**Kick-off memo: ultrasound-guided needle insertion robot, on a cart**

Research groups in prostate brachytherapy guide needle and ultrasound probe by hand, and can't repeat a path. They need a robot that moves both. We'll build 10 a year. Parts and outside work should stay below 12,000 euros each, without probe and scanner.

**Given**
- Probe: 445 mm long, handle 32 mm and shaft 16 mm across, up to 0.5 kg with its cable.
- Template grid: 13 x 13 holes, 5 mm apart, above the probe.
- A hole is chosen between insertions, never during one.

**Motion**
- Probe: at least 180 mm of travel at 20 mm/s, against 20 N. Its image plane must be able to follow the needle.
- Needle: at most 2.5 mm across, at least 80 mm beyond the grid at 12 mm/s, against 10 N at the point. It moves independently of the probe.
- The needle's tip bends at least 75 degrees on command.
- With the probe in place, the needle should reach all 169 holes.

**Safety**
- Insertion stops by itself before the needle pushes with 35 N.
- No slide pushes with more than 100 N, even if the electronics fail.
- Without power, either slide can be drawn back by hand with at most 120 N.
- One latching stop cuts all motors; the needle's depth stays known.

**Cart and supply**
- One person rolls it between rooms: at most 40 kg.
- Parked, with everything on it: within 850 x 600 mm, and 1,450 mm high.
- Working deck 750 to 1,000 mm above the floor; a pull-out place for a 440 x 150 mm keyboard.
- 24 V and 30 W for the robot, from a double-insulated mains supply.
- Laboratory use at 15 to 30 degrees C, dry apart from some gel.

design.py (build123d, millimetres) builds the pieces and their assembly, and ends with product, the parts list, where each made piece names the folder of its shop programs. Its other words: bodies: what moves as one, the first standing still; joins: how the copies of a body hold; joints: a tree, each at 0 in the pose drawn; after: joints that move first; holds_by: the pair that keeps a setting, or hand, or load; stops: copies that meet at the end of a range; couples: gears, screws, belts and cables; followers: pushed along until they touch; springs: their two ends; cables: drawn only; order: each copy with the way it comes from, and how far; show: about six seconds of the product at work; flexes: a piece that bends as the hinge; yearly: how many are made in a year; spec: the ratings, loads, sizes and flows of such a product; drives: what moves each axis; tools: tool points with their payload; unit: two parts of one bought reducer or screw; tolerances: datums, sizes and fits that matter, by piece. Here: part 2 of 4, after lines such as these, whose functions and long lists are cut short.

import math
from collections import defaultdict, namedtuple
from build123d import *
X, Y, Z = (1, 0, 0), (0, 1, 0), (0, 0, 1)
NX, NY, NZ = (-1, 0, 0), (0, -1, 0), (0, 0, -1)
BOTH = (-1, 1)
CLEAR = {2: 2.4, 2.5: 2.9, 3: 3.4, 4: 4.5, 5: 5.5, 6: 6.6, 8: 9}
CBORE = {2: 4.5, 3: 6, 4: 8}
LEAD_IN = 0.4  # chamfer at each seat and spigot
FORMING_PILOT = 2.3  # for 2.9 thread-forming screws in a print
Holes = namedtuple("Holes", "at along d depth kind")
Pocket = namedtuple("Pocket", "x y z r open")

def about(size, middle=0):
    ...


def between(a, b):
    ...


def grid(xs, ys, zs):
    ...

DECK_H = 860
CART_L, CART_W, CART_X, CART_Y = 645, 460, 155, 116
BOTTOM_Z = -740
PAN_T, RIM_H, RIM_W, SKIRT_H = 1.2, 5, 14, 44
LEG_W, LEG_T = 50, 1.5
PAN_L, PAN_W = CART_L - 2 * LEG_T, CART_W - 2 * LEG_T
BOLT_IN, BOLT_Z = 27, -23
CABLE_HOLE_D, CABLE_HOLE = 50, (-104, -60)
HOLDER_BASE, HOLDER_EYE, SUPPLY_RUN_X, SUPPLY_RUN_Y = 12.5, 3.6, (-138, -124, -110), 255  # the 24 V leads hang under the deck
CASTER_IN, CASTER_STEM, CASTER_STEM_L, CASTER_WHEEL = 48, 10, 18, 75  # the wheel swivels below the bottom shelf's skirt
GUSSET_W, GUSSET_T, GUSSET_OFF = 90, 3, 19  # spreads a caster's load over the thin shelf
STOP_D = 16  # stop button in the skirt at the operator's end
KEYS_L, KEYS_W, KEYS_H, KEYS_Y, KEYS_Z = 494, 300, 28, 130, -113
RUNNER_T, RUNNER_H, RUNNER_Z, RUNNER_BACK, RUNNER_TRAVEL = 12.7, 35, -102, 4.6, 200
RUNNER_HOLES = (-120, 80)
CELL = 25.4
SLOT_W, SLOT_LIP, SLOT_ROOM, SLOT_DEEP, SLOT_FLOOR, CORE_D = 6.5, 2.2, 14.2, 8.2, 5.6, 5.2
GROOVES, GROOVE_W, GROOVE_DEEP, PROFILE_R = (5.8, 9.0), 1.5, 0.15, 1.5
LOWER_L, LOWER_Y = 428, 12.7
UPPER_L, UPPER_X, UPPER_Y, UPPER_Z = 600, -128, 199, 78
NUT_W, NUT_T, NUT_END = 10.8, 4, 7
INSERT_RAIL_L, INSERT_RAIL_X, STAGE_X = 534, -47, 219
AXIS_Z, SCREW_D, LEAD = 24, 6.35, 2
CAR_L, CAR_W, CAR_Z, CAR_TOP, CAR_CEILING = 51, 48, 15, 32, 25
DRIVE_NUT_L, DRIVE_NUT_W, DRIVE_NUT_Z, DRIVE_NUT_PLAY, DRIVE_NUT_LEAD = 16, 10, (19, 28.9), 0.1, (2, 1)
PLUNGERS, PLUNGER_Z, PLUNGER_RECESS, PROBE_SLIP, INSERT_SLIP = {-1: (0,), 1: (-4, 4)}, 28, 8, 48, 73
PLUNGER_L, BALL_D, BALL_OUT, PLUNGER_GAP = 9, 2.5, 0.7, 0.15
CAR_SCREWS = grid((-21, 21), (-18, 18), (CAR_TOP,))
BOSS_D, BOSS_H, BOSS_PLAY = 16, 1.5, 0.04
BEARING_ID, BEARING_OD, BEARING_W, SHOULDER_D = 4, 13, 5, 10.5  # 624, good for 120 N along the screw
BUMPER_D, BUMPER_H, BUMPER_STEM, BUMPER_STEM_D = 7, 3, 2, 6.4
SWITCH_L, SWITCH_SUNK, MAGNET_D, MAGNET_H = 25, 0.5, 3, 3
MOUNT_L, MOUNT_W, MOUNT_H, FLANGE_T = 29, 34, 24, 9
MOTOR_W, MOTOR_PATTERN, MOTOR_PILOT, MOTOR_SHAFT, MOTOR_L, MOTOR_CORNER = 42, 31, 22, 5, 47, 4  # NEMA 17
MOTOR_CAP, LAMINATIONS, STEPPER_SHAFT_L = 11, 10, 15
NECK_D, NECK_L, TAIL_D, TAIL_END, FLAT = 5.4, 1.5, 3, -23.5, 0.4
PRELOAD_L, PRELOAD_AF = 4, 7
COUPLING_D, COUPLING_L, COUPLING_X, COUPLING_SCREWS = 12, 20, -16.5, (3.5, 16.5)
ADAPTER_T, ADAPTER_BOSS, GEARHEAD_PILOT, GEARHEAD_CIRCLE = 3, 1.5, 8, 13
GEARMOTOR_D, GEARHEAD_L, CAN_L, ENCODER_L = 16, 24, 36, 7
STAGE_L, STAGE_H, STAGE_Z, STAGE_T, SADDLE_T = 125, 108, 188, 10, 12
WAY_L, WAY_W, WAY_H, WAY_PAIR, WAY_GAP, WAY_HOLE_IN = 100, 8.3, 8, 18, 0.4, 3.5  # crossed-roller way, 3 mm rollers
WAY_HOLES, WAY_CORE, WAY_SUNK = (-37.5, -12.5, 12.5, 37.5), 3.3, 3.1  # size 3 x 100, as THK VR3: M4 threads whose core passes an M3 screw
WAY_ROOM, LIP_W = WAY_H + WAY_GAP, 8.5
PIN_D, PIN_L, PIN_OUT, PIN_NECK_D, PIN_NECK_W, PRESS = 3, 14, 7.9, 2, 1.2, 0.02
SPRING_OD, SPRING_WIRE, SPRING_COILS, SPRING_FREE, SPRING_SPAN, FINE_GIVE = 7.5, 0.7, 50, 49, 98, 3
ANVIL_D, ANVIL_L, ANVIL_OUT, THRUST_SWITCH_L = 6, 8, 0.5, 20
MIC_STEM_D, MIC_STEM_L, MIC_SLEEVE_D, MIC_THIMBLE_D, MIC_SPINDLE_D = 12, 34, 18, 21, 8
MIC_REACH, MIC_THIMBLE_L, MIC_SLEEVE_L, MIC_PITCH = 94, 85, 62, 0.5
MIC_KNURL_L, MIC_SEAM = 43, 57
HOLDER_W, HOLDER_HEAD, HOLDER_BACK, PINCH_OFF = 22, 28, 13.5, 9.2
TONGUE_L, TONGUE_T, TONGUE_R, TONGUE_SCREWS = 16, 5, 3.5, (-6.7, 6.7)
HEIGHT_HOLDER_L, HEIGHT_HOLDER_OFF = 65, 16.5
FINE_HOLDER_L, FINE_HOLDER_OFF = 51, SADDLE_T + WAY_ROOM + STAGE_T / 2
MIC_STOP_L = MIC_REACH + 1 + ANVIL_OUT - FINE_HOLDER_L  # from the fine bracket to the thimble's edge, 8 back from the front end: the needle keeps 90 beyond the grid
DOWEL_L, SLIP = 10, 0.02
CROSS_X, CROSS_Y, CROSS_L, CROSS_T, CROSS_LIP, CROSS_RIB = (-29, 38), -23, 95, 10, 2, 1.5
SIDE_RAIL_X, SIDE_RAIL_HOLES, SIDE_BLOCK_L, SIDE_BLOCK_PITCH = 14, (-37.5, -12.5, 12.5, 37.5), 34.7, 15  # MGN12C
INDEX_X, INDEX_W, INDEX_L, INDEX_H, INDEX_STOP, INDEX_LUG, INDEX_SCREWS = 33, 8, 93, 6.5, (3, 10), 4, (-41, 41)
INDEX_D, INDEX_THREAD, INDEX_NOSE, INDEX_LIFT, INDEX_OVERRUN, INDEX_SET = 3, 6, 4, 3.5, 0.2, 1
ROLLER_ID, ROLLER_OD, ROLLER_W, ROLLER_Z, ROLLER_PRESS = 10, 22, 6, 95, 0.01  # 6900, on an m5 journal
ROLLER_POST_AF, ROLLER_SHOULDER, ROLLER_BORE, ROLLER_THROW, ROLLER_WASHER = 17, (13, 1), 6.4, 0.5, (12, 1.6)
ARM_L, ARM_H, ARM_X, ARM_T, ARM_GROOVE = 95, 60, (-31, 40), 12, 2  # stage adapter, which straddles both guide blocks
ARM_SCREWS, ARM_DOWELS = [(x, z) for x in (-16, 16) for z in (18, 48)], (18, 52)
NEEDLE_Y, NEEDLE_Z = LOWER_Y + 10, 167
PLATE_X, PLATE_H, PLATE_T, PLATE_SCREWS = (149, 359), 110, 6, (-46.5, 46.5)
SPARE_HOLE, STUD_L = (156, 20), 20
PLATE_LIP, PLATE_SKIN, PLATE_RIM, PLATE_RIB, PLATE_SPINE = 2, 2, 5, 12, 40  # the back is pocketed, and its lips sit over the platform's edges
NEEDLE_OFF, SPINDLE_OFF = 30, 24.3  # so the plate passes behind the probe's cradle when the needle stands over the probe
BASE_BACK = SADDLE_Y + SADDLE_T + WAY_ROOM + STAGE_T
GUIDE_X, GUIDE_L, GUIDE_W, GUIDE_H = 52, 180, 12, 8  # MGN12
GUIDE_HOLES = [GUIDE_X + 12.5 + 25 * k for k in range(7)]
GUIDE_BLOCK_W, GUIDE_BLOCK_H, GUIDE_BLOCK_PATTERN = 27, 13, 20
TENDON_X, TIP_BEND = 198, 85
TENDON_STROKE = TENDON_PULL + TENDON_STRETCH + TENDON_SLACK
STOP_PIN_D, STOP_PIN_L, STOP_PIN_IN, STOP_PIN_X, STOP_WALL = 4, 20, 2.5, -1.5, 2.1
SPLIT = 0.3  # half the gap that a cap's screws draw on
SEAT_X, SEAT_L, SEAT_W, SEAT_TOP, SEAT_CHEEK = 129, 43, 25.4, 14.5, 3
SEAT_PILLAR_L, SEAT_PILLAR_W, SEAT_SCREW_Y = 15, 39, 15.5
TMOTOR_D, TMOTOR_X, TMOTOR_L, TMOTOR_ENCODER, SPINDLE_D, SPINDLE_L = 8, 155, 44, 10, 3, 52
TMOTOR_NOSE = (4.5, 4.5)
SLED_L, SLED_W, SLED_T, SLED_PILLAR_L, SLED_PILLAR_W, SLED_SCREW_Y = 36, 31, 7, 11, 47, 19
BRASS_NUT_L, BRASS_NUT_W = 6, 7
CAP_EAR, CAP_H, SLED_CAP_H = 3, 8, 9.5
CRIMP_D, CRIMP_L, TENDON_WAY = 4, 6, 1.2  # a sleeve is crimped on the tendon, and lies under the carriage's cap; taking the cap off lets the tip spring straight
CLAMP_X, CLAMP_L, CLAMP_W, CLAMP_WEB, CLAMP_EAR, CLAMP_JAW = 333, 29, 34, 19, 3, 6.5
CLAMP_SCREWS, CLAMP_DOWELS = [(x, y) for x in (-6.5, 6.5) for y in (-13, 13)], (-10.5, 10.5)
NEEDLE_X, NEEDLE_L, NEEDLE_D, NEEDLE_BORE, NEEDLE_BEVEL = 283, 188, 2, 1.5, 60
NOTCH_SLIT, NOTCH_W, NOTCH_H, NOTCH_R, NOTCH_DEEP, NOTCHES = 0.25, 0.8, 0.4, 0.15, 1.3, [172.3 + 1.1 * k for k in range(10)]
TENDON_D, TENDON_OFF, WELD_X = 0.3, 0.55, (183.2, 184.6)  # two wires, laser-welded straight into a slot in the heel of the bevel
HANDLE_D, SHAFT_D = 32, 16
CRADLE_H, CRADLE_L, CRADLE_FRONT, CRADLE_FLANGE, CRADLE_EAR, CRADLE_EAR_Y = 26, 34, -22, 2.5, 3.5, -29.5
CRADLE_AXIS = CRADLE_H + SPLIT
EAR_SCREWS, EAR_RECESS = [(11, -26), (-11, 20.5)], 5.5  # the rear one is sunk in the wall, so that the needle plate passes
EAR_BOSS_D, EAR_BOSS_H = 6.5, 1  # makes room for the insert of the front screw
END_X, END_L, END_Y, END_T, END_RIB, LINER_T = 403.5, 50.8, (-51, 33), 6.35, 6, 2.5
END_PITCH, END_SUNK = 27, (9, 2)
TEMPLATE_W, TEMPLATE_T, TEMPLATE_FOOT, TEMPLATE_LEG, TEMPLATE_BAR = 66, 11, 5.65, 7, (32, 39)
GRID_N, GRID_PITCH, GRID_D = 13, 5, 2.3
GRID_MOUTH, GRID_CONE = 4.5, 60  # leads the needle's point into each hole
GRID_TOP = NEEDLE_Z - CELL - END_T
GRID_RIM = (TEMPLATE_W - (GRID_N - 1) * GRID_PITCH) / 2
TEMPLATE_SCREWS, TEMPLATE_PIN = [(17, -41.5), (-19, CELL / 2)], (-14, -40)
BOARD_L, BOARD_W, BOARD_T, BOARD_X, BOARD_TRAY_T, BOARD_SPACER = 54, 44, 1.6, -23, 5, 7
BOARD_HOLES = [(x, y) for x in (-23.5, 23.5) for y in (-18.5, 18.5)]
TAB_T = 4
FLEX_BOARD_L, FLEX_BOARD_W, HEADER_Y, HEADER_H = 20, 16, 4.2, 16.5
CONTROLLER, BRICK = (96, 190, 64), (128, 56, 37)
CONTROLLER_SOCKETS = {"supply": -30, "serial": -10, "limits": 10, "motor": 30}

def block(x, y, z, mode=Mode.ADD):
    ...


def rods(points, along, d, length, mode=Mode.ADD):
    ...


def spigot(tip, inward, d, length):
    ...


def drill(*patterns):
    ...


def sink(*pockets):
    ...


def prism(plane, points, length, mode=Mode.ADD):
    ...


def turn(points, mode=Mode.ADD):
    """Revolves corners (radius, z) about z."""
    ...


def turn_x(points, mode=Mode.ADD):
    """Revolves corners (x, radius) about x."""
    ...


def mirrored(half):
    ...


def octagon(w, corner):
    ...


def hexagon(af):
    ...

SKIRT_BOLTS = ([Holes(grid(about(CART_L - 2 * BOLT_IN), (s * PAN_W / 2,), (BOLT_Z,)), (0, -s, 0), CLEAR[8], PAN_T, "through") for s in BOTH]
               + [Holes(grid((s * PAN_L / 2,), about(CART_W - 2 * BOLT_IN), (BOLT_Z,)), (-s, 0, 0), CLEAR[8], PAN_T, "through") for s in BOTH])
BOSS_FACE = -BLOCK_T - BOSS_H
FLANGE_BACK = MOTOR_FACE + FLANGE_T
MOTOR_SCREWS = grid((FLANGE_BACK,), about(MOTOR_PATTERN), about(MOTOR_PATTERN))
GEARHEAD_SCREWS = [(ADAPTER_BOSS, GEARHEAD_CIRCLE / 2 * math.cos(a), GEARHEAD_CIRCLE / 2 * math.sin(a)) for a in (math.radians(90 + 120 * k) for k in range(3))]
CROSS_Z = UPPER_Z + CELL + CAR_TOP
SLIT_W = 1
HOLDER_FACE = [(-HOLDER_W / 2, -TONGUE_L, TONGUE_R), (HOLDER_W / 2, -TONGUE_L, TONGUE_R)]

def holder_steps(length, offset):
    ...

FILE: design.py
def holder_holes(length, offset, plate_screw):
    screws, pinch = grid(TONGUE_SCREWS, (0,), (-TONGUE_L / 2,)), [(HOLDER_W / 2, offset + PINCH_OFF, length - HOLDER_HEAD / 2)]
    return [Holes(screws, Y, CLEAR[3], TONGUE_T, "through"), Holes(screws, Y, CBORE[3], 3, "flat"),
            *[Holes([(0, 0, PLATE_SCREWS[1] - STAGE_H / 2)], Y, CLEAR[4], TONGUE_T, "through")] * plate_screw,
            Holes([(0, offset, length)], NZ, MIC_STEM_D, HOLDER_HEAD, "ream"),
            Holes(pinch, NX, CBORE[3], 3.2, "flat"), Holes(pinch, NX, CLEAR[3], HOLDER_W / 2, "blind"),
            Holes([(-HOLDER_W / 2, y, z) for _, y, z in pinch], X, 3, (HOLDER_W - SLIT_W) / 2, "tap through")]


def holder(length, offset, plate_screw):
    with BuildPart() as p:
        prism(Plane.XZ.offset(-offset - HOLDER_BACK), [*HOLDER_FACE, (HOLDER_W / 2, length), (-HOLDER_W / 2, length)], offset + HOLDER_BACK)
        sink(*holder_steps(length, offset))
        drill(*holder_holes(length, offset, plate_screw))
        block(about(SLIT_W), (offset, offset + HOLDER_BACK), (length - HOLDER_HEAD, length), Mode.SUBTRACT)
    return p.part


def make_height_bracket():
    return holder(HEIGHT_HOLDER_L, HEIGHT_HOLDER_OFF, True)


def make_fine_bracket():
    return holder(FINE_HOLDER_L, FINE_HOLDER_OFF, False)


def make_micrometer_stop():
    """A tube on the fine micrometer's sleeve, which ends the thimble's travel."""
    return bush(MIC_SLEEVE_D, MIC_THIMBLE_D, (0, MIC_STOP_L))


def make_stage_spring():
    outer, inner, length = SPRING_OD / 2, SPRING_OD / 2 - SPRING_WIRE, SPRING_SPAN - PIN_D
    with BuildPart() as p:
        turn([(inner, 0), (outer, 0), (outer, length), (inner, length)])
    return p.part


# ================================================================ cross slide
COLUMNS = [(k - GRID_N // 2) * GRID_PITCH for k in range(GRID_N)]
COLUMN = NEEDLE_Y - LOWER_Y
SIDE_RANGE = (COLUMNS[0] - COLUMN - INDEX_OVERRUN, COLUMNS[-1] - COLUMN + INDEX_OVERRUN)
ROLLER_Y, ROLLER_FOOT = -CELL - ROLLER_OD / 2, ROLLER_Z - CROSS_Z
PAST_CROSS, RIB_W = about(CROSS_L + 30, CROSS_Y), 2 * SIDE_RAIL_X - GUIDE_W
CROSS_GROOVE = Pocket(about(CAR_L + 0.06), PAST_CROSS, (-CROSS_LIP, 0), 0, NZ)
CROSS_BEDS = [Pocket(between(s * RIB_W / 2, edge + s * 8), PAST_CROSS, (CROSS_T, CROSS_T + CROSS_RIB), 0, Z) for s, edge in zip(BOTH, CROSS_X)]
CROSS_SCREWS = [(x, y, CROSS_T) for x, y, _ in CAR_SCREWS]
CROSS_HOLES = [Holes(CROSS_SCREWS, NZ, CLEAR[3], CROSS_T, "through"), Holes(CROSS_SCREWS, NZ, CBORE[3], 3.5, "flat"),
               Holes(grid(about(2 * SIDE_RAIL_X), [CROSS_Y + y for y in SIDE_RAIL_HOLES], (CROSS_T,)), NZ, 3, CROSS_T, "tap through"),
               Holes(grid((INDEX_X,), [CROSS_Y + y for y in INDEX_SCREWS], (CROSS_T,)), NZ, 3, CROSS_T + CROSS_LIP, "tap through"),
               Holes([(ROLLER_THROW, ROLLER_Y, CROSS_T + CROSS_RIB)], NZ, 6, CROSS_T + CROSS_RIB, "tap through")]


def make_cross_base():
    """Straddles the carriage; both guide rails lie against its rib."""
    with BuildPart() as p:
        block(CROSS_X, about(CROSS_L, CROSS_Y), (-CROSS_LIP, CROSS_T + CROSS_RIB))
        sink(CROSS_GROOVE, *CROSS_BEDS)
        drill(*CROSS_HOLES)
    return p.part


INDEX_END, PAST_INDEX = COLUMNS[-1] + INDEX_OVERRUN + INDEX_THREAD / 2, about(INDEX_W + 12)
INDEX_STEPS = [Pocket(PAST_INDEX, about(2 * INDEX_END), (INDEX_H, INDEX_STOP[1]), 0, Z),
               *[Pocket(PAST_INDEX, between(s * (INDEX_END + INDEX_STOP[0]), s * (INDEX_L / 2 + 6)), (INDEX_LUG, INDEX_STOP[1]), 0, Z) for s in BOTH]]
INDEX_SLOTS = [Pocket(about(CLEAR[3]), about(CLEAR[3] + 2 * INDEX_SET, y), (0, INDEX_LUG), 1.6, Z) for y in INDEX_SCREWS]
INDEX_HOLES = Holes(grid((0,), COLUMNS, (INDEX_H,)), NZ, INDEX_D, INDEX_H, "ream")


def make_index_bar():
    """Its two raised ends stop the plunger's nose just past the outer holes."""
    with BuildPart() as p:
        block(about(INDEX_W), about(INDEX_L), (0, INDEX_STOP[1]))
        sink(*INDEX_STEPS, *INDEX_SLOTS)
        drill(INDEX_HOLES)
    return p.part


ROLLER_JOURNAL, ROLLER_POST_L = (0.1, ROLLER_W), -ROLLER_FOOT
ROLLER_HOLE = Holes([(ROLLER_THROW, 0, ROLLER_POST_L)], NZ, ROLLER_BORE, ROLLER_POST_L - ROLLER_JOURNAL[0], "through")


def make_roller_post():
    """Its journal is a little short, so that the washer clamps the bearing's inner ring."""
    r, (tip, seat), (shoulder, step) = (ROLLER_ID + ROLLER_PRESS) / 2, ROLLER_JOURNAL, ROLLER_SHOULDER
    with BuildPart() as p:
        prism(Plane.XY.offset(seat + step), hexagon(ROLLER_POST_AF), ROLLER_POST_L - seat - step)
        turn([(0, tip), (r - LEAD_IN, tip), (r, tip + LEAD_IN), (r, seat), (shoulder / 2, seat), (shoulder / 2, seat + step), (0, seat + step)])
        drill(ROLLER_HOLE)
    return p.part


# Stage adapter: origin on the base's back, level with the tops of the guide blocks.
ARM_FOOT, ARM_REACH = ARM_T - ARM_GROOVE, UPPER_Y + CROSS_Y + COLUMN - BASE_BACK
SIDE_BLOCK_SCREWS = grid(about(SIDE_BLOCK_PITCH), about(GUIDE_BLOCK_PATTERN), (GUIDE_BLOCK_H,))
ARM_CLAMPS = [(s * SIDE_RAIL_X + across, ARM_REACH + along, ARM_FOOT) for s in BOTH for along, across, _ in SIDE_BLOCK_SCREWS]
ARM_GUIDE = Pocket(about(2 * SIDE_RAIL_X + GUIDE_BLOCK_W + 0.06), (-16, ARM_L + 16), (-ARM_GROOVE, 0), 0, NZ)
ARM_HOLES = [Holes([(x, 0, z) for x, z in ARM_SCREWS], Y, CLEAR[5], ARM_T, "through"), Holes([(0, 0, z) for z in ARM_DOWELS], Y, PIN_D + SLIP, ARM_T, "ream")]
ARM_FOOT_HOLES = [Holes(ARM_CLAMPS, NZ, CLEAR[3], ARM_FOOT, "through"), Holes(ARM_CLAMPS, NZ, CBORE[3], 3, "flat"),
                  Holes([(INDEX_X, ARM_REACH, ARM_FOOT)], NZ, INDEX_THREAD, ARM_T, "tap through"),
                  Holes([(INDEX_X, ARM_REACH - COLUMN + INDEX_SCREWS[0], ARM_FOOT)], NZ, CLEAR[4], ARM_T, "through")]  # a key reaches the index bar's front screw


def make_stage_adapter():
    with BuildPart() as p:
        prism(Plane.YZ.offset(ARM_X[0]), [(y, z - ARM_GROOVE) for y, z in ((0, 0), (ARM_L, 0), (ARM_L, ARM_T), (ARM_T, ARM_T), (ARM_T, ARM_H), (0, ARM_H))], ARM_X[1] - ARM_X[0])
        sink(ARM_GUIDE)
        drill(*ARM_HOLES, *ARM_FOOT_HOLES)
    return p.part


# ================================================================ needle drive
INSERT_D, INSERT_L = {2.5: 3.5, 3: 4}, 4
SPLIT_LOW, SPLIT_HIGH = about(2 * SPLIT, SPINDLE_OFF)
JAW_LOW, JAW_HIGH = about(2 * SPLIT, NEEDLE_OFF)


PLATE_BACK = -PLATE_T - PLATE_LIP
STOP_PIN_AT = (TENDON_X + STOP_PIN_X, -SLED_SCREW_Y)
PLATE_SEAT = Pocket(about(STAGE_L + 0.06, STAGE_X), about(PLATE_H + 24), (PLATE_BACK, -PLATE_T), 0, NZ)
BAY_X = [between(STAGE_X + s * PLATE_RIB / 2, STAGE_X + s * (STAGE_L / 2 - PLATE_RIM)) for s in BOTH] + [(STAGE_X + STAGE_L / 2 + PLATE_RIM, PLATE_X[1] - PLATE_RIM)]
BAY_FROM = [(STOP_PIN_AT[1] - PLATE_RIM, PLATE_RIB / 2), about(PLATE_RIB), about(PLATE_SPINE)]
PLATE_BAYS = [Pocket(x, between(y, math.copysign(PLATE_H / 2 - PLATE_RIM, y)), (back, -PLATE_SKIN), 5, NZ)
              for x, ys, back in zip(BAY_X, BAY_FROM, (-PLATE_T, -PLATE_T, PLATE_BACK)) for y in ys]
PLATE_HOLES = [Holes(grid(GUIDE_HOLES[4:], (0,), (0,)), NZ, 3, PLATE_T, "tap through"),
               Holes(grid((STAGE_X,), PLATE_SCREWS, (0,)) + [(*SPARE_HOLE, 0)], NZ, CLEAR[4], -PLATE_BACK, "through"),
               Holes([(CLAMP_X + x, y, 0) for x, y in CLAMP_SCREWS], NZ, CLEAR[3], -PLATE_BACK, "through"),
               Holes([(CLAMP_X + x, 0, 0) for x in CLAMP_DOWELS], NZ, PIN_D - PRESS, -PLATE_BACK, "ream"),
               Holes([(*STOP_PIN_AT, 0)], NZ, STOP_PIN_D - PRESS, -PLATE_BACK, "ream")]


def make_needle_plate():
    with BuildPart() as p:
        block(PLATE_X, about(PLATE_H), (PLATE_BACK, 0))
        sink(PLATE_SEAT, *PLATE_BAYS)
        drill(*PLATE_HOLES)
    return p.part


def channel(d, length, off=SPINDLE_OFF):
    rods([(-length / 2, 0, off)], X, d, length, Mode.SUBTRACT)


def cap_body(length, width, crown, screws, face=SPLIT_HIGH, height=CAP_H):
    block(about(length), about(width), (face, face + CAP_EAR))
    block(about(length), about(crown), (face, face + height))
    drill(Holes([(x, y, face) for x, y in screws], Z, CLEAR[3], CAP_EAR, "through"))


SEAT_SCREWS, SLED_SCREWS = [(0, s * SEAT_SCREW_Y) for s in BOTH], [(0, s * SLED_SCREW_Y) for s in BOTH]


def make_motor_holder():
    with BuildPart() as p:
        block(about(SEAT_L), about(SEAT_W), (SEAT_CHEEK, SEAT_TOP))
        block(about(SEAT_PILLAR_L), about(SEAT_PILLAR_W), (SEAT_CHEEK, SPLIT_LOW))
        block(about(SEAT_L), about(GUIDE_W + 0.3), (0, GUIDE_H), Mode.SUBTRACT)
        channel(TMOTOR_D, SEAT_PILLAR_L)
        drill(Holes([(x - SEAT_X, 0, GUIDE_H) for x in GUIDE_HOLES[2:4]], Z, INSERT_D[3], INSERT_L + 1, "flat"),
              Holes([(x, y, SPLIT_LOW) for x, y in SEAT_SCREWS], NZ, FORMING_PILOT, 8, "flat"))
    return p.part


def make_motor_cap():
    with BuildPart() as p:
        cap_body(SEAT_PILLAR_L, SEAT_PILLAR_W, 25, SEAT_SCREWS)
        channel(TMOTOR_D, SEAT_PILLAR_L)
    return p.part


def nut_room():
    channel(SPINDLE_D + 1, SLED_PILLAR_L)
    block(about(BRASS_NUT_L + 0.3), about(BRASS_NUT_W + 0.3), about(BRASS_NUT_W, SPINDLE_OFF), Mode.SUBTRACT)


SLED_FEET = grid(about(GUIDE_BLOCK_PATTERN), about(GUIDE_BLOCK_PATTERN), (GUIDE_BLOCK_H + SLED_T,))
STOP_SLOT = ((STOP_PIN_X - STOP_PIN_D / 2, STOP_PIN_X + STOP_PIN_D / 2 + TENDON_STROKE), about(STOP_PIN_D + 0.8, STOP_PIN_AT[1]), (GUIDE_BLOCK_H, GUIDE_BLOCK_H + STOP_PIN_IN + 0.5))
CRIMP_X = about(CRIMP_L + 0.3)


def make_tendon_carriage():
    with BuildPart() as p:
        block(about(SLED_L), about(SLED_W), (GUIDE_BLOCK_H, GUIDE_BLOCK_H + SLED_T))
        block(about(SLED_PILLAR_L), about(SLED_PILLAR_W), (GUIDE_BLOCK_H, SPLIT_LOW))
        block((0, STOP_SLOT[0][1] + STOP_WALL), (-SLED_PILLAR_W / 2, 0), (GUIDE_BLOCK_H, STOP_SLOT[2][1] + STOP_WALL))
        block(*STOP_SLOT, Mode.SUBTRACT)
        nut_room()
        drill(Holes(SLED_FEET, NZ, CLEAR[3], SLED_T, "through"), Holes([(x, y, SPLIT_LOW) for x, y in SLED_SCREWS], NZ, INSERT_D[3], INSERT_L + 2, "flat"))
    return p.part


def make_carriage_cap():
    """Holds the spindle's nut, and over it the tendon's stop, on the needle's axis."""
    with BuildPart() as p:
        cap_body(SLED_PILLAR_L, SLED_PILLAR_W, SLED_W, SLED_SCREWS, height=SLED_CAP_H)
        nut_room()
        block(CRIMP_X, about(CRIMP_D + 0.3), (SPINDLE_OFF, NEEDLE_OFF + CRIMP_D / 2 + 0.15), Mode.SUBTRACT)
        block((0, SLED_PILLAR_L / 2), about(TENDON_WAY), (SPINDLE_OFF, NEEDLE_OFF + TENDON_WAY / 2), Mode.SUBTRACT)
    return p.part


CLAMP_SEATS = Holes(grid(CLAMP_DOWELS, (0,), (0,)), Z, PIN_D + SLIP, DOWEL_L / 2 + 1.5, "seat")


def make_needle_clamp():
    with BuildPart() as p:
        block(about(CLAMP_L), about(CLAMP_WEB), (0, JAW_LOW))
        block(about(CLAMP_L), about(CLAMP_W), (0, CLAMP_EAR))
        block(about(CLAMP_L), about(CLAMP_W), (JAW_LOW - CLAMP_JAW, JAW_LOW))
        channel(NEEDLE_D, CLAMP_L, NEEDLE_OFF)
        drill(Holes([(x, y, 0) for x, y in CLAMP_SCREWS], Z, CLEAR[3], CLAMP_EAR, "through"),
              Holes([(x, y, JAW_LOW) for x, y in CLAMP_SCREWS], NZ, INSERT_D[3], CLAMP_JAW, "through"), CLAMP_SEATS)
    return p.part


def make_clamp_cap():
    with BuildPart() as p:
        cap_body(CLAMP_L, CLAMP_W, CLAMP_WEB, CLAMP_SCREWS, JAW_HIGH)
        channel(NEEDLE_D, CLAMP_L, NEEDLE_OFF)
    return p.part


BEVEL_RUN = NEEDLE_D * math.tan(math.radians(NEEDLE_BEVEL))
FLEXURE, NOTCH_ROOT = (NOTCHES[0] - NOTCH_W / 2 - 0.2, NOTCHES[-1] + NOTCH_W / 2 + 0.2), NEEDLE_D / 2 - NOTCH_DEEP
NOTCH = mirrored([(NOTCH_W / 2, NOTCH_ROOT, NOTCH_R), (NOTCH_W / 2, NOTCH_ROOT + NOTCH_H, NOTCH_R), (NOTCH_SLIT / 2, NOTCH_ROOT + NOTCH_H), (NOTCH_SLIT / 2, NEEDLE_D)])


def needle_length(x):
    # the 0.013 PET sleeve that is shrunk over the notches is left undrawn
    r = NEEDLE_D / 2
    with BuildPart() as p:
        turn_x([(x[0], NEEDLE_BORE / 2), (x[0], r), (x[1], r), (x[1], NEEDLE_BORE / 2)])
        prism(Plane.XZ.offset(-NEEDLE_D), [(NEEDLE_L + BEVEL_RUN, -r - NEEDLE_D), (NEEDLE_L + BEVEL_RUN, r + NEEDLE_D), (NEEDLE_L - 2 * BEVEL_RUN, r + NEEDLE_D)], 2 * NEEDLE_D, Mode.SUBTRACT)
        for notch in NOTCHES:
            prism(Plane((notch, NEEDLE_D, 0), x_dir=X, z_dir=NY), NOTCH, 2 * NEEDLE_D, Mode.SUBTRACT)
        block((WELD_X[0], NEEDLE_L), about(2 * TENDON_D), (0, NEEDLE_D), Mode.SUBTRACT)
    return p.part


# ================================================================ probe cradle and template
def cradle_body():
    """Either half, standing on its flange."""
    block(about(CAR_L), about(CAR_W), (0, CRADLE_FLANGE))
    block(about(CRADLE_L), (CRADLE_FRONT, CAR_W / 2), (0, CRADLE_H))
    block(about(CRADLE_L), (CRADLE_EAR_Y, 0), (CRADLE_H - CRADLE_EAR, CRADLE_H))
    rods([(-CRADLE_L / 2, 0, CRADLE_AXIS)], X, HANDLE_D, CRADLE_L, Mode.SUBTRACT)

def make_cradle_half():
    with BuildPart() as p:
        cradle_body()
        rods([(*EAR_SCREWS[0], CRADLE_H - CRADLE_EAR)], NZ, EAR_BOSS_D, EAR_BOSS_H)
        drill(Holes([(x, y, 0) for x, y, _ in CAR_SCREWS], Z, CLEAR[3], CRADLE_FLANGE, "through"),
              Holes([(x, y, CRADLE_H) for x, y in EAR_SCREWS], NZ, INSERT_D[2.5], INSERT_L + 1.5, "flat"))
    return p.part


def make_cradle_cap():
    """Turned over, its holes lie on the lower half's inserts; the key reaches the rear screw through the flange."""
    screws = [(-x, y, 0) for x, y in EAR_SCREWS]
    x, y, _ = screws[1]
    with BuildPart() as p:
        cradle_body()
        block(about(EAR_RECESS, x), (y - EAR_RECESS / 2, CAR_W / 2), (CRADLE_FLANGE, CRADLE_H - CRADLE_EAR), Mode.SUBTRACT)
        drill(Holes(screws[1:], Z, CLEAR[2.5], CRADLE_FLANGE, "through"), Holes(shifted(screws, Z, CRADLE_H), NZ, CLEAR[2.5], CRADLE_EAR, "through"))
    return p.part


# End block, liner and template: origin over the middle of the lower beam, but the liner's in the middle of its own face.
RIB_Y, RIB_H = (-CELL - LINER_T - END_RIB, -CELL - LINER_T), CELL - 1
END_STEPS = [Pocket(about(END_L + 20), (END_Y[0] - 8, RIB_Y[0]), (-RIB_H, 0), 0, NZ), Pocket(about(END_L + 20), (RIB_Y[1], END_Y[1] + 8), (-RIB_H, 0), 0, NZ)]
END_SIDE_SCREWS = grid(about(END_PITCH), (RIB_Y[0],), (-CELL / 2,))
END_BLOCK_HOLES = [Holes([(x, y, END_T) for x, y in TEMPLATE_SCREWS], NZ, 5, END_T, "tap through"), Holes([(*TEMPLATE_PIN, END_T)], NZ, PIN_D - PRESS, END_T, "ream"),
                   Holes(END_SIDE_SCREWS, Y, CLEAR[4], END_RIB, "through"), Holes(END_SIDE_SCREWS, Y, *END_SUNK, "flat"), Holes([(0, RIB_Y[0], -CELL / 2)], Y, 6, END_RIB, "tap through")]


def make_end_block():
    with BuildPart() as p:
        block(about(END_L), END_Y, (-RIB_H, END_T))
        sink(*END_STEPS)
        drill(*END_BLOCK_HOLES)
    return p.part


LINER_H = 22
LINER_HOLES = Holes(grid(about(END_PITCH), (0,), (LINER_T,)), NZ, CLEAR[4], LINER_T, "through")


def make_liner():
    with BuildPart() as p:
        with BuildSketch():
            RectangleRounded(END_L, LINER_H, PROFILE_R)
        extrude(amount=LINER_T)
        drill(LINER_HOLES)
    return p.part


GRID_HOLES = Holes(grid((END_L / 2,), COLUMNS, [GRID_TOP - k * GRID_PITCH for k in range(GRID_N)]), NX, GRID_D, TEMPLATE_T, "through")


def make_template():
    upright, window = (END_L / 2 - TEMPLATE_T, END_L / 2), about(TEMPLATE_W - 2 * TEMPLATE_LEG)
    with BuildPart() as p:
        block(about(END_L), END_Y, (0, TEMPLATE_FOOT))
        block(upright, about(TEMPLATE_W), (0, GRID_TOP + GRID_RIM))
        block(upright, window, (TEMPLATE_FOOT, TEMPLATE_BAR[0]), Mode.SUBTRACT)
        block(upright, window, (TEMPLATE_BAR[1], GRID_TOP + GRID_RIM - TEMPLATE_W), Mode.SUBTRACT)
        drill(GRID_HOLES, Holes([(x, y, 0) for x, y in TEMPLATE_SCREWS], Z, CLEAR[5], TEMPLATE_FOOT, "through"), Holes([(*TEMPLATE_PIN, 0)], Z, PIN_D + 0.3, TEMPLATE_FOOT, "through"))
        with Locations(*[Plane((upright[0], y, z), z_dir=X) for _, y, z in GRID_HOLES.at]):
            Cone(GRID_MOUTH / 2, GRID_D / 2, (GRID_MOUTH - GRID_D) / 2 / math.tan(math.radians(GRID_CONE / 2)), align=(Align.CENTER, Align.CENTER, Align.MIN), mode=Mode.SUBTRACT)
    return p.part


# ================================================================ boards
def make_board_tray():
    """Lies on the motor mount's flange, and hangs by its tab on the two upper motor screws."""
    top = MOTOR_W / 2
    with BuildPart() as p:
        block(about(BOARD_L, BOARD_X), about(BOARD_W), (top, top + BOARD_TRAY_T))
        block((FLANGE_BACK, FLANGE_BACK + TAB_T), about(BOARD_W), (MOUNT_H / 2 + 0.3, top))
        drill(Holes([m for m in MOTOR_SCREWS if m[2] > 0], X, CLEAR[3], TAB_T, "through"),
              Holes([(BOARD_X + x, y, top) for x, y in BOARD_HOLES], Z, INSERT_D[2.5], BOARD_TRAY_T, "through"))
    return p.part


def make_servo_board():
    with BuildPart() as p:
        block(about(BOARD_L), about(BOARD_W), (0, BOARD_T))
        drill(Holes([(x, y, 0) for x, y in BOARD_HOLES], Z, 2.7, BOARD_T, "through"))
    return p.part


def make_adapter_board():
    with BuildPart() as p:
        block(about(FLEX_BOARD_L), about(FLEX_BOARD_W), (0, BOARD_T))
    return p.part


# ================================================================ bought parts
def screw(standard, d, length):
    r, (end, tip) = d / 2, (0.1 * d, 0.8 * d) if standard == "TAPPING" else (0.38 * d, 0.12 * d)
    shank = [(0, -length), (end, -length), (r, tip - length), (r, 0)]
    with BuildPart() as p:
        if standard == "ISO4762":
            head, h, key = {2: (3.8, 2, 1.5), 2.5: (4.5, 2.5, 2), 3: (5.5, 3, 2.5), 4: (7, 4, 3), 5: (8.5, 5, 4), 6: (10, 6, 5)}[d]
            turn(shank + [(head / 2, 0), (head / 2, 0.9 * h), (0.45 * head, h), (0, h)])
        elif standard == "ISO4026":
            h, key = 0, d / 2
            turn(shank + [(0, 0)])
        else:
            head, h, key = {("ISO7380", 3): (5.7, 1.65, 2), ("ISO7380", 4): (7.6, 2.2, 2.5), ("ISO7380", 5): (9.5, 2.75, 3), ("ISO7380", 6): (10.5, 3.3, 4),
                            ("ISO7380", 8): (14, 4.4, 5), ("ISO7045", 2.5): (5, 2.1, 0), ("ISO7045", 3): (5.6, 2.4, 0),
                            ("TAPPING", 2.9): (5.5, 2.4, 0)}[standard, d]
            rim, crown = (0.15 * h, 0.6 * key) if key else (0.45 * h, 0.28 * head)
            with BuildSketch(Plane.XZ):
                with BuildLine():
                    Polyline((crown, h), (0, h), *shank, (head / 2, 0), (head / 2, rim))
                    RadiusArc((head / 2, rim), (crown, h), -0.55 * head)
                make_face()
            revolve(axis=Axis.Z)
        if key:
            prism(Plane.XY.offset(h - 0.5 * d), hexagon(key), 0.5 * d, Mode.SUBTRACT)
        else:
            block(about(0.9 * d), about(0.22 * d), (0.4 * h, h), Mode.SUBTRACT)
            block(about(0.22 * d), about(0.9 * d), (0.4 * h, h), Mode.SUBTRACT)
    return p.part


def make_leg_bolt():
    """ISO 7380-2: a button head on a flange."""
    bolt = screw("ISO7380", 8, 12)
    with BuildPart() as p:
        add(bolt)
        turn([(4, 0), (8.9, 0), (8.9, 1.5, 0.7), (4, 1.5)])
    return p.part


def nut(d):
    af, h, collar = {3: (5.5, 2.4, 1.6), 4: (7, 3.2, 0), 5: (8, 2.7, 0), 8: (13, 6.8, 2.4), 10: (16, 8.4, 3)}[d]
    with BuildPart() as p:
        prism(Plane.XY, hexagon(af), h)
        if collar:
            turn([(0, h), (0.47 * af, h), (0.4 * af, h + collar), (0, h + collar)])
        rods([(0, 0, 0)], Z, d, h + collar, Mode.SUBTRACT)
    return p.part


def make_stud():
    with BuildPart() as p:
        rods([(0, 0, 0)], NZ, 4, STUD_L)
        chamfer(p.edges().filter_by(GeomType.CIRCLE), LEAD_IN)
    return p.part


def make_thrust_switch():
    with BuildPart() as p:
        rods([(0, 0, 0)], NZ, ANVIL_D, THRUST_SWITCH_L)
        chamfer(p.edges().filter_by(GeomType.CIRCLE), LEAD_IN)
    return p.part


def make_ball_plunger():
    with BuildPart() as p:
        turn([(0, 0), (1.6, 0), (2, 0.4), (2, PLUNGER_L), (0, PLUNGER_L)])
        with Locations((0, 0, BALL_D / 2 - BALL_OUT)):
            Sphere(BALL_D / 2)
        prism(Plane.XY.offset(PLUNGER_L - 1.5), hexagon(2), 1.5, Mode.SUBTRACT)
    return p.part


INDEX_REACH, INDEX_HEAD, INDEX_COLLAR = ARM_T + INDEX_NOSE, 5, (-13, -11)


def make_index_plunger():
    # its spring is left undrawn
    bore, chamber = INDEX_D / 2 + 0.02, (INDEX_COLLAR[0], INDEX_COLLAR[1] + INDEX_LIFT)
    with BuildPart() as p:
        prism(Plane.XY, hexagon(8), INDEX_HEAD)
        rods([(0, 0, 0)], NZ, INDEX_THREAD, INDEX_REACH)
        turn([(0, -INDEX_REACH), (bore, -INDEX_REACH), (bore, chamber[0]), (2.2, chamber[0]), (2.2, chamber[1]), (bore, chamber[1]), (bore, INDEX_HEAD), (0, INDEX_HEAD)], Mode.SUBTRACT)
    return p.part


def make_index_pin():
    r, tip, (low, high) = (INDEX_D - BOSS_PLAY) / 2, -INDEX_REACH - INDEX_LIFT, INDEX_COLLAR
    with BuildPart() as p:
        turn([(0, tip), (r - 0.3, tip), (r, tip + 0.3), (r, low), (2.1, low), (2.1, high), (r, high), (r, INDEX_HEAD),
              (4, INDEX_HEAD), (4, INDEX_HEAD + 6), (7, INDEX_HEAD + 9), (7, INDEX_HEAD + 13, 2), (0, INDEX_HEAD + 13)])
    return p.part


def make_grommet():
    r = CABLE_HOLE_D / 2
    with BuildPart() as p:
        turn([(r - 1.5, 1, 0.9), (r + 1, 1, 0.9), (r + 1, 0), (r, 0), (r, -PAN_T), (r + 0.8, -PAN_T), (r, -PAN_T - 1.5), (r - 1.5, -PAN_T - 1.5, 0.9)])
    return p.part


def make_cable_holder():
    with BuildPart() as p:
        block(about(HOLDER_BASE), about(HOLDER_BASE), (0, 1))
        rods([(-3, 0, HOLDER_EYE)], X, 6, 6)
        rods([(-3, 0, HOLDER_EYE)], X, 4.2, 6, Mode.SUBTRACT)
    return p.part


def make_usb_plug():
    with BuildPart() as p:
        block((0, 44), about(18), (0, 9))
        fillet(p.edges().filter_by(Axis.X), 2.5)
        block((44, 56), about(12), about(4.5, 4.5))  # USB A
    return p.part


def bush(inside, outside, z):
    with BuildPart() as p:
        turn([(inside / 2, z[0]), (outside / 2, z[0]), (outside / 2, z[1]), (inside / 2, z[1])])
    return p.part


def dowel(d, length):
    with BuildPart() as p:
        turn([(0, 0), (0.4 * d, 0), (d / 2, 0.1 * d), (d / 2, length - 0.1 * d), (0.4 * d, length), (0, length)])
    return p.part


def make_anchor_pin():
    """DIN 1469: its neck takes a spring's loop."""
    pin, neck = dowel(PIN_D, PIN_L), about(PIN_NECK_W, PIN_L - PIN_OUT + WAY_ROOM / 2)
    with BuildPart() as p:
        add(pin)
        turn([(PIN_NECK_D / 2, neck[0]), (PIN_D, neck[0]), (PIN_D, neck[1]), (PIN_NECK_D / 2, neck[1])], Mode.SUBTRACT)
    return p.part


def slot_nut_holes(d, pitch):
    return Holes(grid(about(pitch) if pitch else (0,), (0,), (-SLOT_LIP,)), NZ, d, NUT_T, "tap through")


def slot_nut(d, pitch):
    length = pitch + 2 * NUT_END
    with BuildPart() as p:
        prism(Plane.YZ.offset(-length / 2), mirrored([(NUT_W / 2 - 1, -SLOT_LIP - NUT_T), (NUT_W / 2, 1 - SLOT_LIP - NUT_T), (NUT_W / 2, -SLOT_LIP)]), length)
        drill(slot_nut_holes(d, pitch))
    return p.part


CASTER_H = DECK_H + BOTTOM_Z - PAN_T - GUSSET_T


def make_caster():
    hub, trail = CASTER_WHEEL / 2 - CASTER_H, 25
    with BuildPart() as p:
        turn([(0, CASTER_STEM_L), (CASTER_STEM / 2, CASTER_STEM_L), (CASTER_STEM / 2, 0), (20, 0), (24, -8), (24, -14), (0, -14)])
        for y in (-14, 17):
            prism(Plane.XZ.offset(-y), [(-16, -10), (16, -10), (trail + 14, hub - 10, 8), (trail - 10, hub - 10, 8)], 3)
        rods([(trail, -20, hub)], Y, 10, 40)
        rods([(trail, -12, hub)], Y, CASTER_WHEEL, 24)
        fillet([e for e in p.edges().filter_by(GeomType.CIRCLE) if abs(e.radius - CASTER_WHEEL / 2) < 1e-6], 6)
    return p.part


RUNNER_OUTER_HOLES = Holes(grid((RUNNER_T,), RUNNER_HOLES, (0,)), NX, 4, RUNNER_BACK, "tap through")
RUNNER_INNER_HOLES = Holes(grid((0,), RUNNER_HOLES, (0,)), X, 4, 6, "tap through")
RUNNER_LUG = about(10, 15 - KEYS_W / 2)


def make_runner_channel():
    # the runner's ball cages and detent are left undrawn
    with BuildPart() as p:
        block((1, RUNNER_T), about(KEYS_W), about(RUNNER_H))
        block((1, RUNNER_T - RUNNER_BACK), about(KEYS_W), about(20.1), Mode.SUBTRACT)
        block((3, 6), about(KEYS_W), about(RUNNER_H - 4), Mode.SUBTRACT)
        for s in BOTH:
            block((1, RUNNER_T - 1), (RUNNER_LUG[0], RUNNER_LUG[1] + RUNNER_TRAVEL), about(4, s * 7), Mode.SUBTRACT)
        drill(RUNNER_OUTER_HOLES)
    return p.part


def make_runner_bar():
    with BuildPart() as p:
        block((0, 6), about(KEYS_W), about(20))
        block((3.05, 5.95), about(KEYS_W), about(RUNNER_H - 4.1))
        for s in BOTH:
            block((6, RUNNER_T - 2), RUNNER_LUG, about(3, s * 7))
        drill(RUNNER_INNER_HOLES)
    return p.part


def make_controller():
    w, length, h = CONTROLLER
    with BuildPart() as p:
        prism(Plane.XZ.offset(-length / 2), mirrored([(w / 2 - 6, 6), (w / 2, 12), (w / 2, h - 6), (w / 2 - 6, h), (27, h), (27, h - 1.5), (24, h - 1.5), (24, h)]), length)
        for y in about(length - 6):  # seams of the end panels
            block(about(w), about(0.6, y), (0, h), Mode.SUBTRACT)
            block(about(w - 8), about(0.6, y), (9, h - 3))
        rods(grid(about(w - 26), about(length - 30), (0,)), Z, 12, 6)
        rods(grid([-30 + 11 * k for k in range(7)], (-length / 2,), (18,)), NY, 5, 3)
        rods(grid(about(w - 14), (-length / 2,), (12, h - 6)), NY, 5.5, 1.8)  # the front panel's screws
        block((16, 36), (-length / 2 - 3, -length / 2), (42, 55))
        rods(grid(CONTROLLER_SOCKETS.values(), (length / 2,), (30,)), Y, 14, 8)
    return p.part


def make_power_supply():
    length, w, h = BRICK
    with BuildPart() as p:
        block(about(length), about(w), (0, h))
        fillet(p.edges(), 4)
        block(about(length), about(w), about(0.6, h / 2), Mode.SUBTRACT)  # seam of the shells
        block(about(length - 4), about(w - 4), about(0.6, h / 2))
        rods([(-length / 2 - 12, 0, h / 2)], X, 10, length + 24)
    return p.part


def make_stop_button():
    with BuildPart() as p:
        turn([(0, -12), (STOP_D / 2, -12), (STOP_D / 2, 0), (11, 0), (11, 4), (7, 4), (7, 10), (15, 10), (15, 19, 5), (0, 19)])
    return p.part


def make_stop_contact():
    with BuildPart() as p:
        block(about(20), about(20), (-32, -PAN_T))
        rods([(0, 0, -PAN_T)], NZ, STOP_D, 12, Mode.SUBTRACT)
    return p.part


PLUG_L, BOOT_L = 26, 34


def make_plug():
    with BuildPart() as p:
        block(about(PLUG_L), about(24), about(16))
        fillet(p.edges().filter_by(Axis.X), 1.5)
        block(about(14), about(31), about(5))
    return p.part


def make_header():
    with BuildPart() as p:
        block(about(8), about(5), (0, HEADER_H))
    return p.part


def make_mains_plug():
    with BuildPart() as p:
        block((0, 32), about(24), (0, 20))
        fillet(p.edges().filter_by(Axis.X), 5)
        for s in BOTH:
            block((32, 49), about(1.5, s * 6.35), about(6.4, 10))  # NEMA 1-15
    return p.part


def make_probe_connector():
    with BuildPart() as p:
        block((0, 95), about(62), (0, 24))
        fillet(p.edges().filter_by(Axis.Z), 8)
        rods([(50, 0, 24)], Z, 22, 8)
    return p.part


def make_plug_boot():
    with BuildPart() as p:
        for x, w, h in ((0, 23, 16), (9, 23, 16), (19, 15, 14), (BOOT_L, 12, 12)):
            with BuildSketch(Plane.YZ.offset(PLUG_L / 2 + x)):
                RectangleRounded(w, h, 5)
        loft(ruled=True)
    return p.part


def lead_screw(length):
    # its thread is drawn plain, and its journals, ground to k5 for a light press in the bearings, at their nominal size
    journal, end, tip = BEARING_ID / 2, BOSS_FACE - PRELOAD_L - 0.5, length + BEARING_W + 2
    with BuildPart() as p:
        turn_x([(TAIL_END, 0), (TAIL_END, TAIL_D / 2 - 0.3), (TAIL_END + 0.3, TAIL_D / 2), (end, TAIL_D / 2), (end, journal), (0, journal), (0, NECK_D / 2), (NECK_L, NECK_D / 2), (NECK_L + 0.5, SCREW_D / 2),
                (length - NECK_L - 0.5, SCREW_D / 2), (length - NECK_L, NECK_D / 2), (length, NECK_D / 2), (length, journal), (tip - 0.3, journal), (tip, journal - 0.3), (tip, 0)])
        block((TAIL_END, COUPLING_X - 1), (TAIL_D / 2 - FLAT, TAIL_D), about(TAIL_D), Mode.SUBTRACT)
    return p.part


def make_drive_nut():
    """The rail's trough keeps it from turning when it has left the carriage."""
    half, side, (run, rise) = DRIVE_NUT_L / 2, DRIVE_NUT_W / 2, DRIVE_NUT_LEAD
    notch = BALL_OUT - PLUNGER_GAP + BALL_D / 2 * (math.sqrt(2) - 1)
    with BuildPart() as p:
        prism(Plane.XY.offset(DRIVE_NUT_Z[0]), mirrored([(half - run, -side), (half, rise - side), (half, side - rise), (half - run, side)]), DRIVE_NUT_Z[1] - DRIVE_NUT_Z[0])
        for s, xs in PLUNGERS.items():
            for x in xs:
                prism(Plane.XY.offset(PLUNGER_Z - BALL_D / 2), [(x - notch, s * side), (x, s * (side - notch)), (x + notch, s * side)], BALL_D, Mode.SUBTRACT)
        rods([(-half, 0, AXIS_Z)], X, SCREW_D + 0.05, DRIVE_NUT_L, Mode.SUBTRACT)
    return p.part


def make_limit_sensor():
    with BuildPart() as p:
        turn([(0, -SWITCH_L), (2.5, -SWITCH_L), (2.5, 0, 0.5), (0, 0)])
    return p.part


def make_bumper():
    with BuildPart() as p:
        turn([(0, -BUMPER_STEM), (CBORE[3] / 2 - 0.2, -BUMPER_STEM), (BUMPER_STEM_D / 2, 0.5 - BUMPER_STEM), (BUMPER_STEM_D / 2, 0), (BUMPER_D / 2, 0), (BUMPER_D / 2 - 0.5, BUMPER_H), (0, BUMPER_H)])
    return p.part


def make_magnet():
    with BuildPart() as p:
        rods([(0, 0, 0)], Z, MAGNET_D, MAGNET_H)
        chamfer(p.edges().filter_by(GeomType.CIRCLE), 0.15)
    return p.part


def make_cable_clip():
    with BuildPart() as p:
        prism(Plane.XY, [(-5, 5, 4.5), (-5, -10), (5, -10), (5, 5, 4.5)], 0.8)
        rods([(-5, -10, 3.1)], X, 6.2, 10)
        drill(Holes([(-5, -10, 3.1)], X, 4.6, 10, "through"), Holes([(0, 0, 0)], Z, CLEAR[3], 1, "through"))
    return p.part


STEPPER_HOLES = Holes([(0, y, z) for _, y, z in MOTOR_SCREWS], NX, 3, 4.5, "tap through")


def make_stepper():
    pitch = (MOTOR_L - 2 * MOTOR_CAP) / LAMINATIONS
    with BuildPart() as p:
        prism(Plane.YZ.offset(-MOTOR_L), octagon(MOTOR_W - 1, 7), MOTOR_L)
        for x in (-MOTOR_L, -MOTOR_CAP):
            prism(Plane.YZ.offset(x), octagon(MOTOR_W, MOTOR_CORNER), MOTOR_CAP)
        for k in range(LAMINATIONS):
            prism(Plane.YZ.offset(-MOTOR_CAP - (k + 1) * pitch + 0.25), octagon(MOTOR_W - 0.4, 7), pitch - 0.5)
        spigot((2, 0, 0), NX, MOTOR_PILOT, 2)
        rods([(6 - MOTOR_L, 0, MOTOR_W / 2)], Z, 7, 1.5)
        drill(STEPPER_HOLES, Holes([(2, 0, 0)], NX, MOTOR_SHAFT + 0.06, 40, "flat"))
    return p.part


def motor_shaft(d, inside, outside):
    with BuildPart() as p:
        rods([(-inside, 0, 0)], X, d, inside + outside)
        chamfer(p.edges().filter_by(GeomType.CIRCLE), 0.3)
        block((3, outside), (d / 2 - FLAT, d), about(d), Mode.SUBTRACT)
    return p.part


GEARHEAD_HOLES = Holes([(0, y, z) for _, y, z in GEARHEAD_SCREWS], NX, 2, 3.5, "tap through")


def make_gearhead():
    with BuildPart() as p:
        rods([(0, 0, 0)], NX, GEARMOTOR_D, GEARHEAD_L)
        spigot((2, 0, 0), NX, GEARHEAD_PILOT, 2)
        drill(GEARHEAD_HOLES, Holes([(2, 0, 0)], NX, TAIL_D + 0.06, 14, "flat"))
    return p.part


def drum(d, x):
    with BuildPart() as p:
        rods([(x[0], 0, 0)], X, d, x[1] - x[0])
        chamfer(p.edges().filter_by(GeomType.CIRCLE), 0.3)
    return p.part


WAY_VEE = [(WAY_PAIR / 2 + u, WAY_ROOM / 2 + v) for u, v in ((-2.1, 0), (0, -2.1), (2.1, 0), (0, 2.1))]
WAY_THREADS = Holes(grid((WAY_PAIR - WAY_HOLE_IN,), (WAY_ROOM,), WAY_HOLES), NY, 4, WAY_H - WAY_SUNK, "tap through")


def make_inner_way():
    holes = grid((WAY_HOLE_IN,), (WAY_H,), WAY_HOLES)
    with BuildPart() as p:
        block((0, WAY_W), (0, WAY_H), about(WAY_L))
        prism(Plane.XY.offset(-WAY_L / 2), [(u - 0.03, v) for u, v in WAY_VEE], WAY_L, Mode.SUBTRACT)
        drill(Holes(holes, NY, WAY_CORE, WAY_H, "through"), Holes(holes, NY, CBORE[3], WAY_SUNK, "flat"))
    return p.part


def make_outer_way():
    with BuildPart() as p:
        block((WAY_PAIR - WAY_W, WAY_PAIR), (WAY_GAP, WAY_ROOM), about(WAY_L))
        prism(Plane.XY.offset(-WAY_L / 2), WAY_VEE, WAY_L)
        drill(WAY_THREADS, Holes([(x, WAY_GAP, z) for x, _, z in WAY_THREADS.at], Y, CBORE[3], WAY_SUNK, "flat"))
    return p.part


def micrometer_sleeve(collar):
    """collar: the plain length below the scale."""
    r, bore, length = MIC_SLEEVE_D / 2, MIC_SPINDLE_D / 2, MIC_SLEEVE_L + collar
    with BuildPart() as p:
        turn([(bore, -MIC_STEM_L), (MIC_STEM_D / 2 - 0.5, -MIC_STEM_L), (MIC_STEM_D / 2, 0.5 - MIC_STEM_L), (MIC_STEM_D / 2, 0), (r, 0), (r, length), (bore, length)])
        with Locations(*[(0, -r, collar + 1 + 2.5 * k) for k in range(21)]):
            Box(5, 0.7, 0.3, mode=Mode.SUBTRACT)
    return p.part


def micrometer_thimble(collar):
    """With its spindle, whose tip is the origin."""
    edge, r, spindle, bore = MIC_REACH + collar + 1, MIC_THIMBLE_D / 2, MIC_SPINDLE_D / 2, MIC_SLEEVE_D / 2 + 0.05
    end, floor, barrel = edge + MIC_THIMBLE_L, edge + MIC_SLEEVE_L, r - 0.4
    knurl, seam = end - MIC_KNURL_L, end - MIC_SEAM
    with BuildPart() as p:
        turn([(0, 0), (spindle, 0), (spindle, floor), (bore, floor), (bore, edge), (bore + 0.4, edge), (barrel, edge + 6), (barrel, seam - 0.3), (barrel - 0.3, seam), (barrel, seam + 0.3),
              (barrel, knurl), (r, knurl), (r, end - 1), (r - 1, end), (4.5, end), (4.5, end + 4.5, 1), (0, end + 4.5)])
        with Locations((0, 0, edge + 5)), PolarLocations(barrel, 25):
            Box(0.8, 0.3, 4, mode=Mode.SUBTRACT)
    return p.part


GUIDE_SECTION = mirrored([(GUIDE_W / 2, 0), (GUIDE_W / 2, 4.6), (GUIDE_W / 2 - 1.1, 5.7), (GUIDE_W / 2, 6.8), (GUIDE_W / 2, GUIDE_H)])
GUIDE_BORE = mirrored([(u + 0.03, v + 0.03 * (v == GUIDE_H)) for u, v in GUIDE_SECTION[:5]])
GUIDE_BLOCK_HOLES = Holes([(x, y, GUIDE_BLOCK_H) for x, y, _ in SLED_FEET], NZ, 3, 3.5, "tap through")


SIDE_BLOCK_HOLES = Holes(SIDE_BLOCK_SCREWS, NZ, 3, 3.5, "tap through")


def guide_rail(start, length, screws):
    holes = grid(screws, (0,), (GUIDE_H,))
    with BuildPart() as p:
        prism(Plane.YZ.offset(start), GUIDE_SECTION, length)
        drill(Holes(holes, NZ, 3.5, GUIDE_H, "through"), Holes(holes, NZ, 6, 4.5, "flat"))
    return p.part


def guide_slice(length, top, holes=()):
    with BuildPart() as p:
        block(about(length), about(GUIDE_BLOCK_W), (3, top))
        prism(Plane.YZ.offset(-length / 2), GUIDE_BORE, length, Mode.SUBTRACT)
        drill(*holes)
    return p.part


def make_guide_seal():
    """With the heads of its two screws."""
    seal, heads = guide_slice(2.5, GUIDE_BLOCK_H - 0.3), grid((1.25,), about(17), (9,))
    with BuildPart() as p:
        add(seal)
        rods(heads, X, 3.5, 1)
        for x, y, z in heads:
            block((x + 0.4, x + 1), about(0.5, y), about(2.2, z), Mode.SUBTRACT)
            block((x + 0.4, x + 1), about(2.2, y), about(0.5, z), Mode.SUBTRACT)
    return p.part


def make_tendon_motor():
    with BuildPart() as p:
        turn_x([(TMOTOR_ENCODER - TMOTOR_L, 0), (TMOTOR_ENCODER - TMOTOR_L, TMOTOR_D / 2), (-TMOTOR_NOSE[1], TMOTOR_D / 2), (0, TMOTOR_NOSE[0] / 2), (0, 0)])
        drill(Holes([(0, 0, 0)], NX, SPINDLE_D + 0.06, 8, "flat"))
    return p.part


def make_spindle_nut():
    with BuildPart() as p:
        Box(BRASS_NUT_L, BRASS_NUT_W, BRASS_NUT_W)
        rods([(-BRASS_NUT_L / 2, 0, 0)], X, SPINDLE_D + 0.05, BRASS_NUT_L, Mode.SUBTRACT)
    return p.part


PROBE_TAIL, PROBE_TIP, PROBE_TICKS, LENS_X, LENS_Z = 32, 477, [271 + 10 * k for k in range(11)], (412, 460), 6
PROBE_SEAMS = (94, 219, 228.5)


def make_probe():
    handle, shaft = HANDLE_D / 2, SHAFT_D / 2
    with BuildPart() as p:
        with BuildSketch():
            with BuildLine():
                Polyline((PROBE_TIP, 0), (PROBE_TAIL, 0), (PROBE_TAIL, 5), (60, 9.5), (60, 10), (74, 11))
                Spline((74, 11), (79, 13), (86, handle), tangents=((1, 0.07), (1, 0)))
                Polyline((86, handle), *[corner for x in PROBE_SEAMS for corner in ((x - 0.5, handle), (x, handle - 0.4), (x + 0.5, handle))])
                Spline((229, handle), (238, 12), (250, shaft), tangents=((1, -0.15), (1, 0)))
                Line((250, shaft), (PROBE_TIP - shaft, shaft))
                RadiusArc((PROBE_TIP - shaft, shaft), (PROBE_TIP, 0), shaft)
            make_face()
        revolve(axis=Axis.X)
        flutes = [(99, (handle + 3.85) * math.cos(a), (handle + 3.85) * math.sin(a)) for a in (math.radians(9 + 18 * k) for k in range(20))]
        for start in flutes:
            rods([start], X, 8, 116, Mode.SUBTRACT)
        for k, x in enumerate(PROBE_TICKS):
            block(about(0.9, x), (-shaft, (0.7 if k % 5 else 1.5) - shaft), about(SHAFT_D), Mode.SUBTRACT)
        block(LENS_X, about(SHAFT_D), (LENS_Z, shaft), Mode.SUBTRACT)
    return p.part


def make_probe_lens():
    with BuildPart() as p:
        rods([(LENS_X[0], 0, 0)], X, SHAFT_D, LENS_X[1] - LENS_X[0])
        block(LENS_X, about(SHAFT_D), (LENS_Z, SHAFT_D), Mode.INTERSECT)
    return p.part


# ================================================================ where each copy goes, in the order of assembly
PLACES, BODIES, JOINS = defaultdict(list), defaultdict(list, frame=[]), []


def on_deck(x, y, z):
    return Pos(x, y, z + DECK_H)


def spot(frame, point=(0, 0, 0)):
    return [round(v, 4) for v in (frame * Pos(*point)).position]


def heading(frame, way):
    return [round(b - a, 4) for a, b in zip(spot(frame), spot(frame, way))]


def facing(point, z, x=None):
    return Plane(point, x_dir=x, z_dir=z).location


def fit(name, places, way, travel=30, body="frame"):
    """One step: the copies of a piece, the side that they come from, and the body that carries them."""
    places = places if isinstance(places, list) else [places]
    copies = [f"{name}-{len(PLACES[name]) + k + 1}" for k in range(len(places))]
    PLACES[name] += places
    BODIES[body] += copies
    return {"put": copies, "from": list(way), "travel": travel}


def drive_in(name, frame, points, out, body="frame", travel=22):
    """Screws, nuts and inserts that bear at these points of a frame, and come from the side out."""
    return fit(name, [frame * facing(p, out) for p in points], heading(frame, out), travel, body)


def as_one(*steps):
    return {**steps[0], "put": [copy for step in steps for copy in step["put"]]}


def by_way_of(step, *moves):
    """The step, along several straight moves from its place outward."""
    return {"put": step["put"], "path": [list(m) for m in moves]}


def aside(name, steps, way, travel):
    return [{"group": name, "steps": steps}, {"put": [f"@{name}"], "from": list(way), "travel": travel}]


def joined(step, others, how):
    JOINS.extend([copy, other, how] for copy in step["put"] for other in ([others] if isinstance(others, str) else others))
    return step


def shifted(points, way, by):
    return [tuple(Vector(p) + Vector(way) * by) for p in points]


def opposite(way):
    return tuple(-v for v in way)


def bolt_level(level):
    cart, steps = on_deck(CART_X, CART_Y, level), []
    for h in SKIRT_BOLTS:
        inward, nuts = Vector(h.along), drive_in("Leg nut", cart, shifted(h.at, h.along, PAN_T), h.along, travel=10)
        steps += [drive_in("Leg bolt", cart, shifted(h.at, h.along, -LEG_T), opposite(h.along)),
                  nuts if level == BOTTOM_Z else by_way_of(nuts, inward * 60, (0, 0, -130), inward.cross(Vector(Z)) * CART_L)]
    return steps


SUPPLY_HOLDERS = [on_deck(x, SUPPLY_RUN_Y, -PAN_T) * facing((0, 0, 0), NZ, Y) for x in SUPPLY_RUN_X]
STOP_AT = on_deck(CART_X - PAN_L / 2, CART_Y, BOLT_Z)
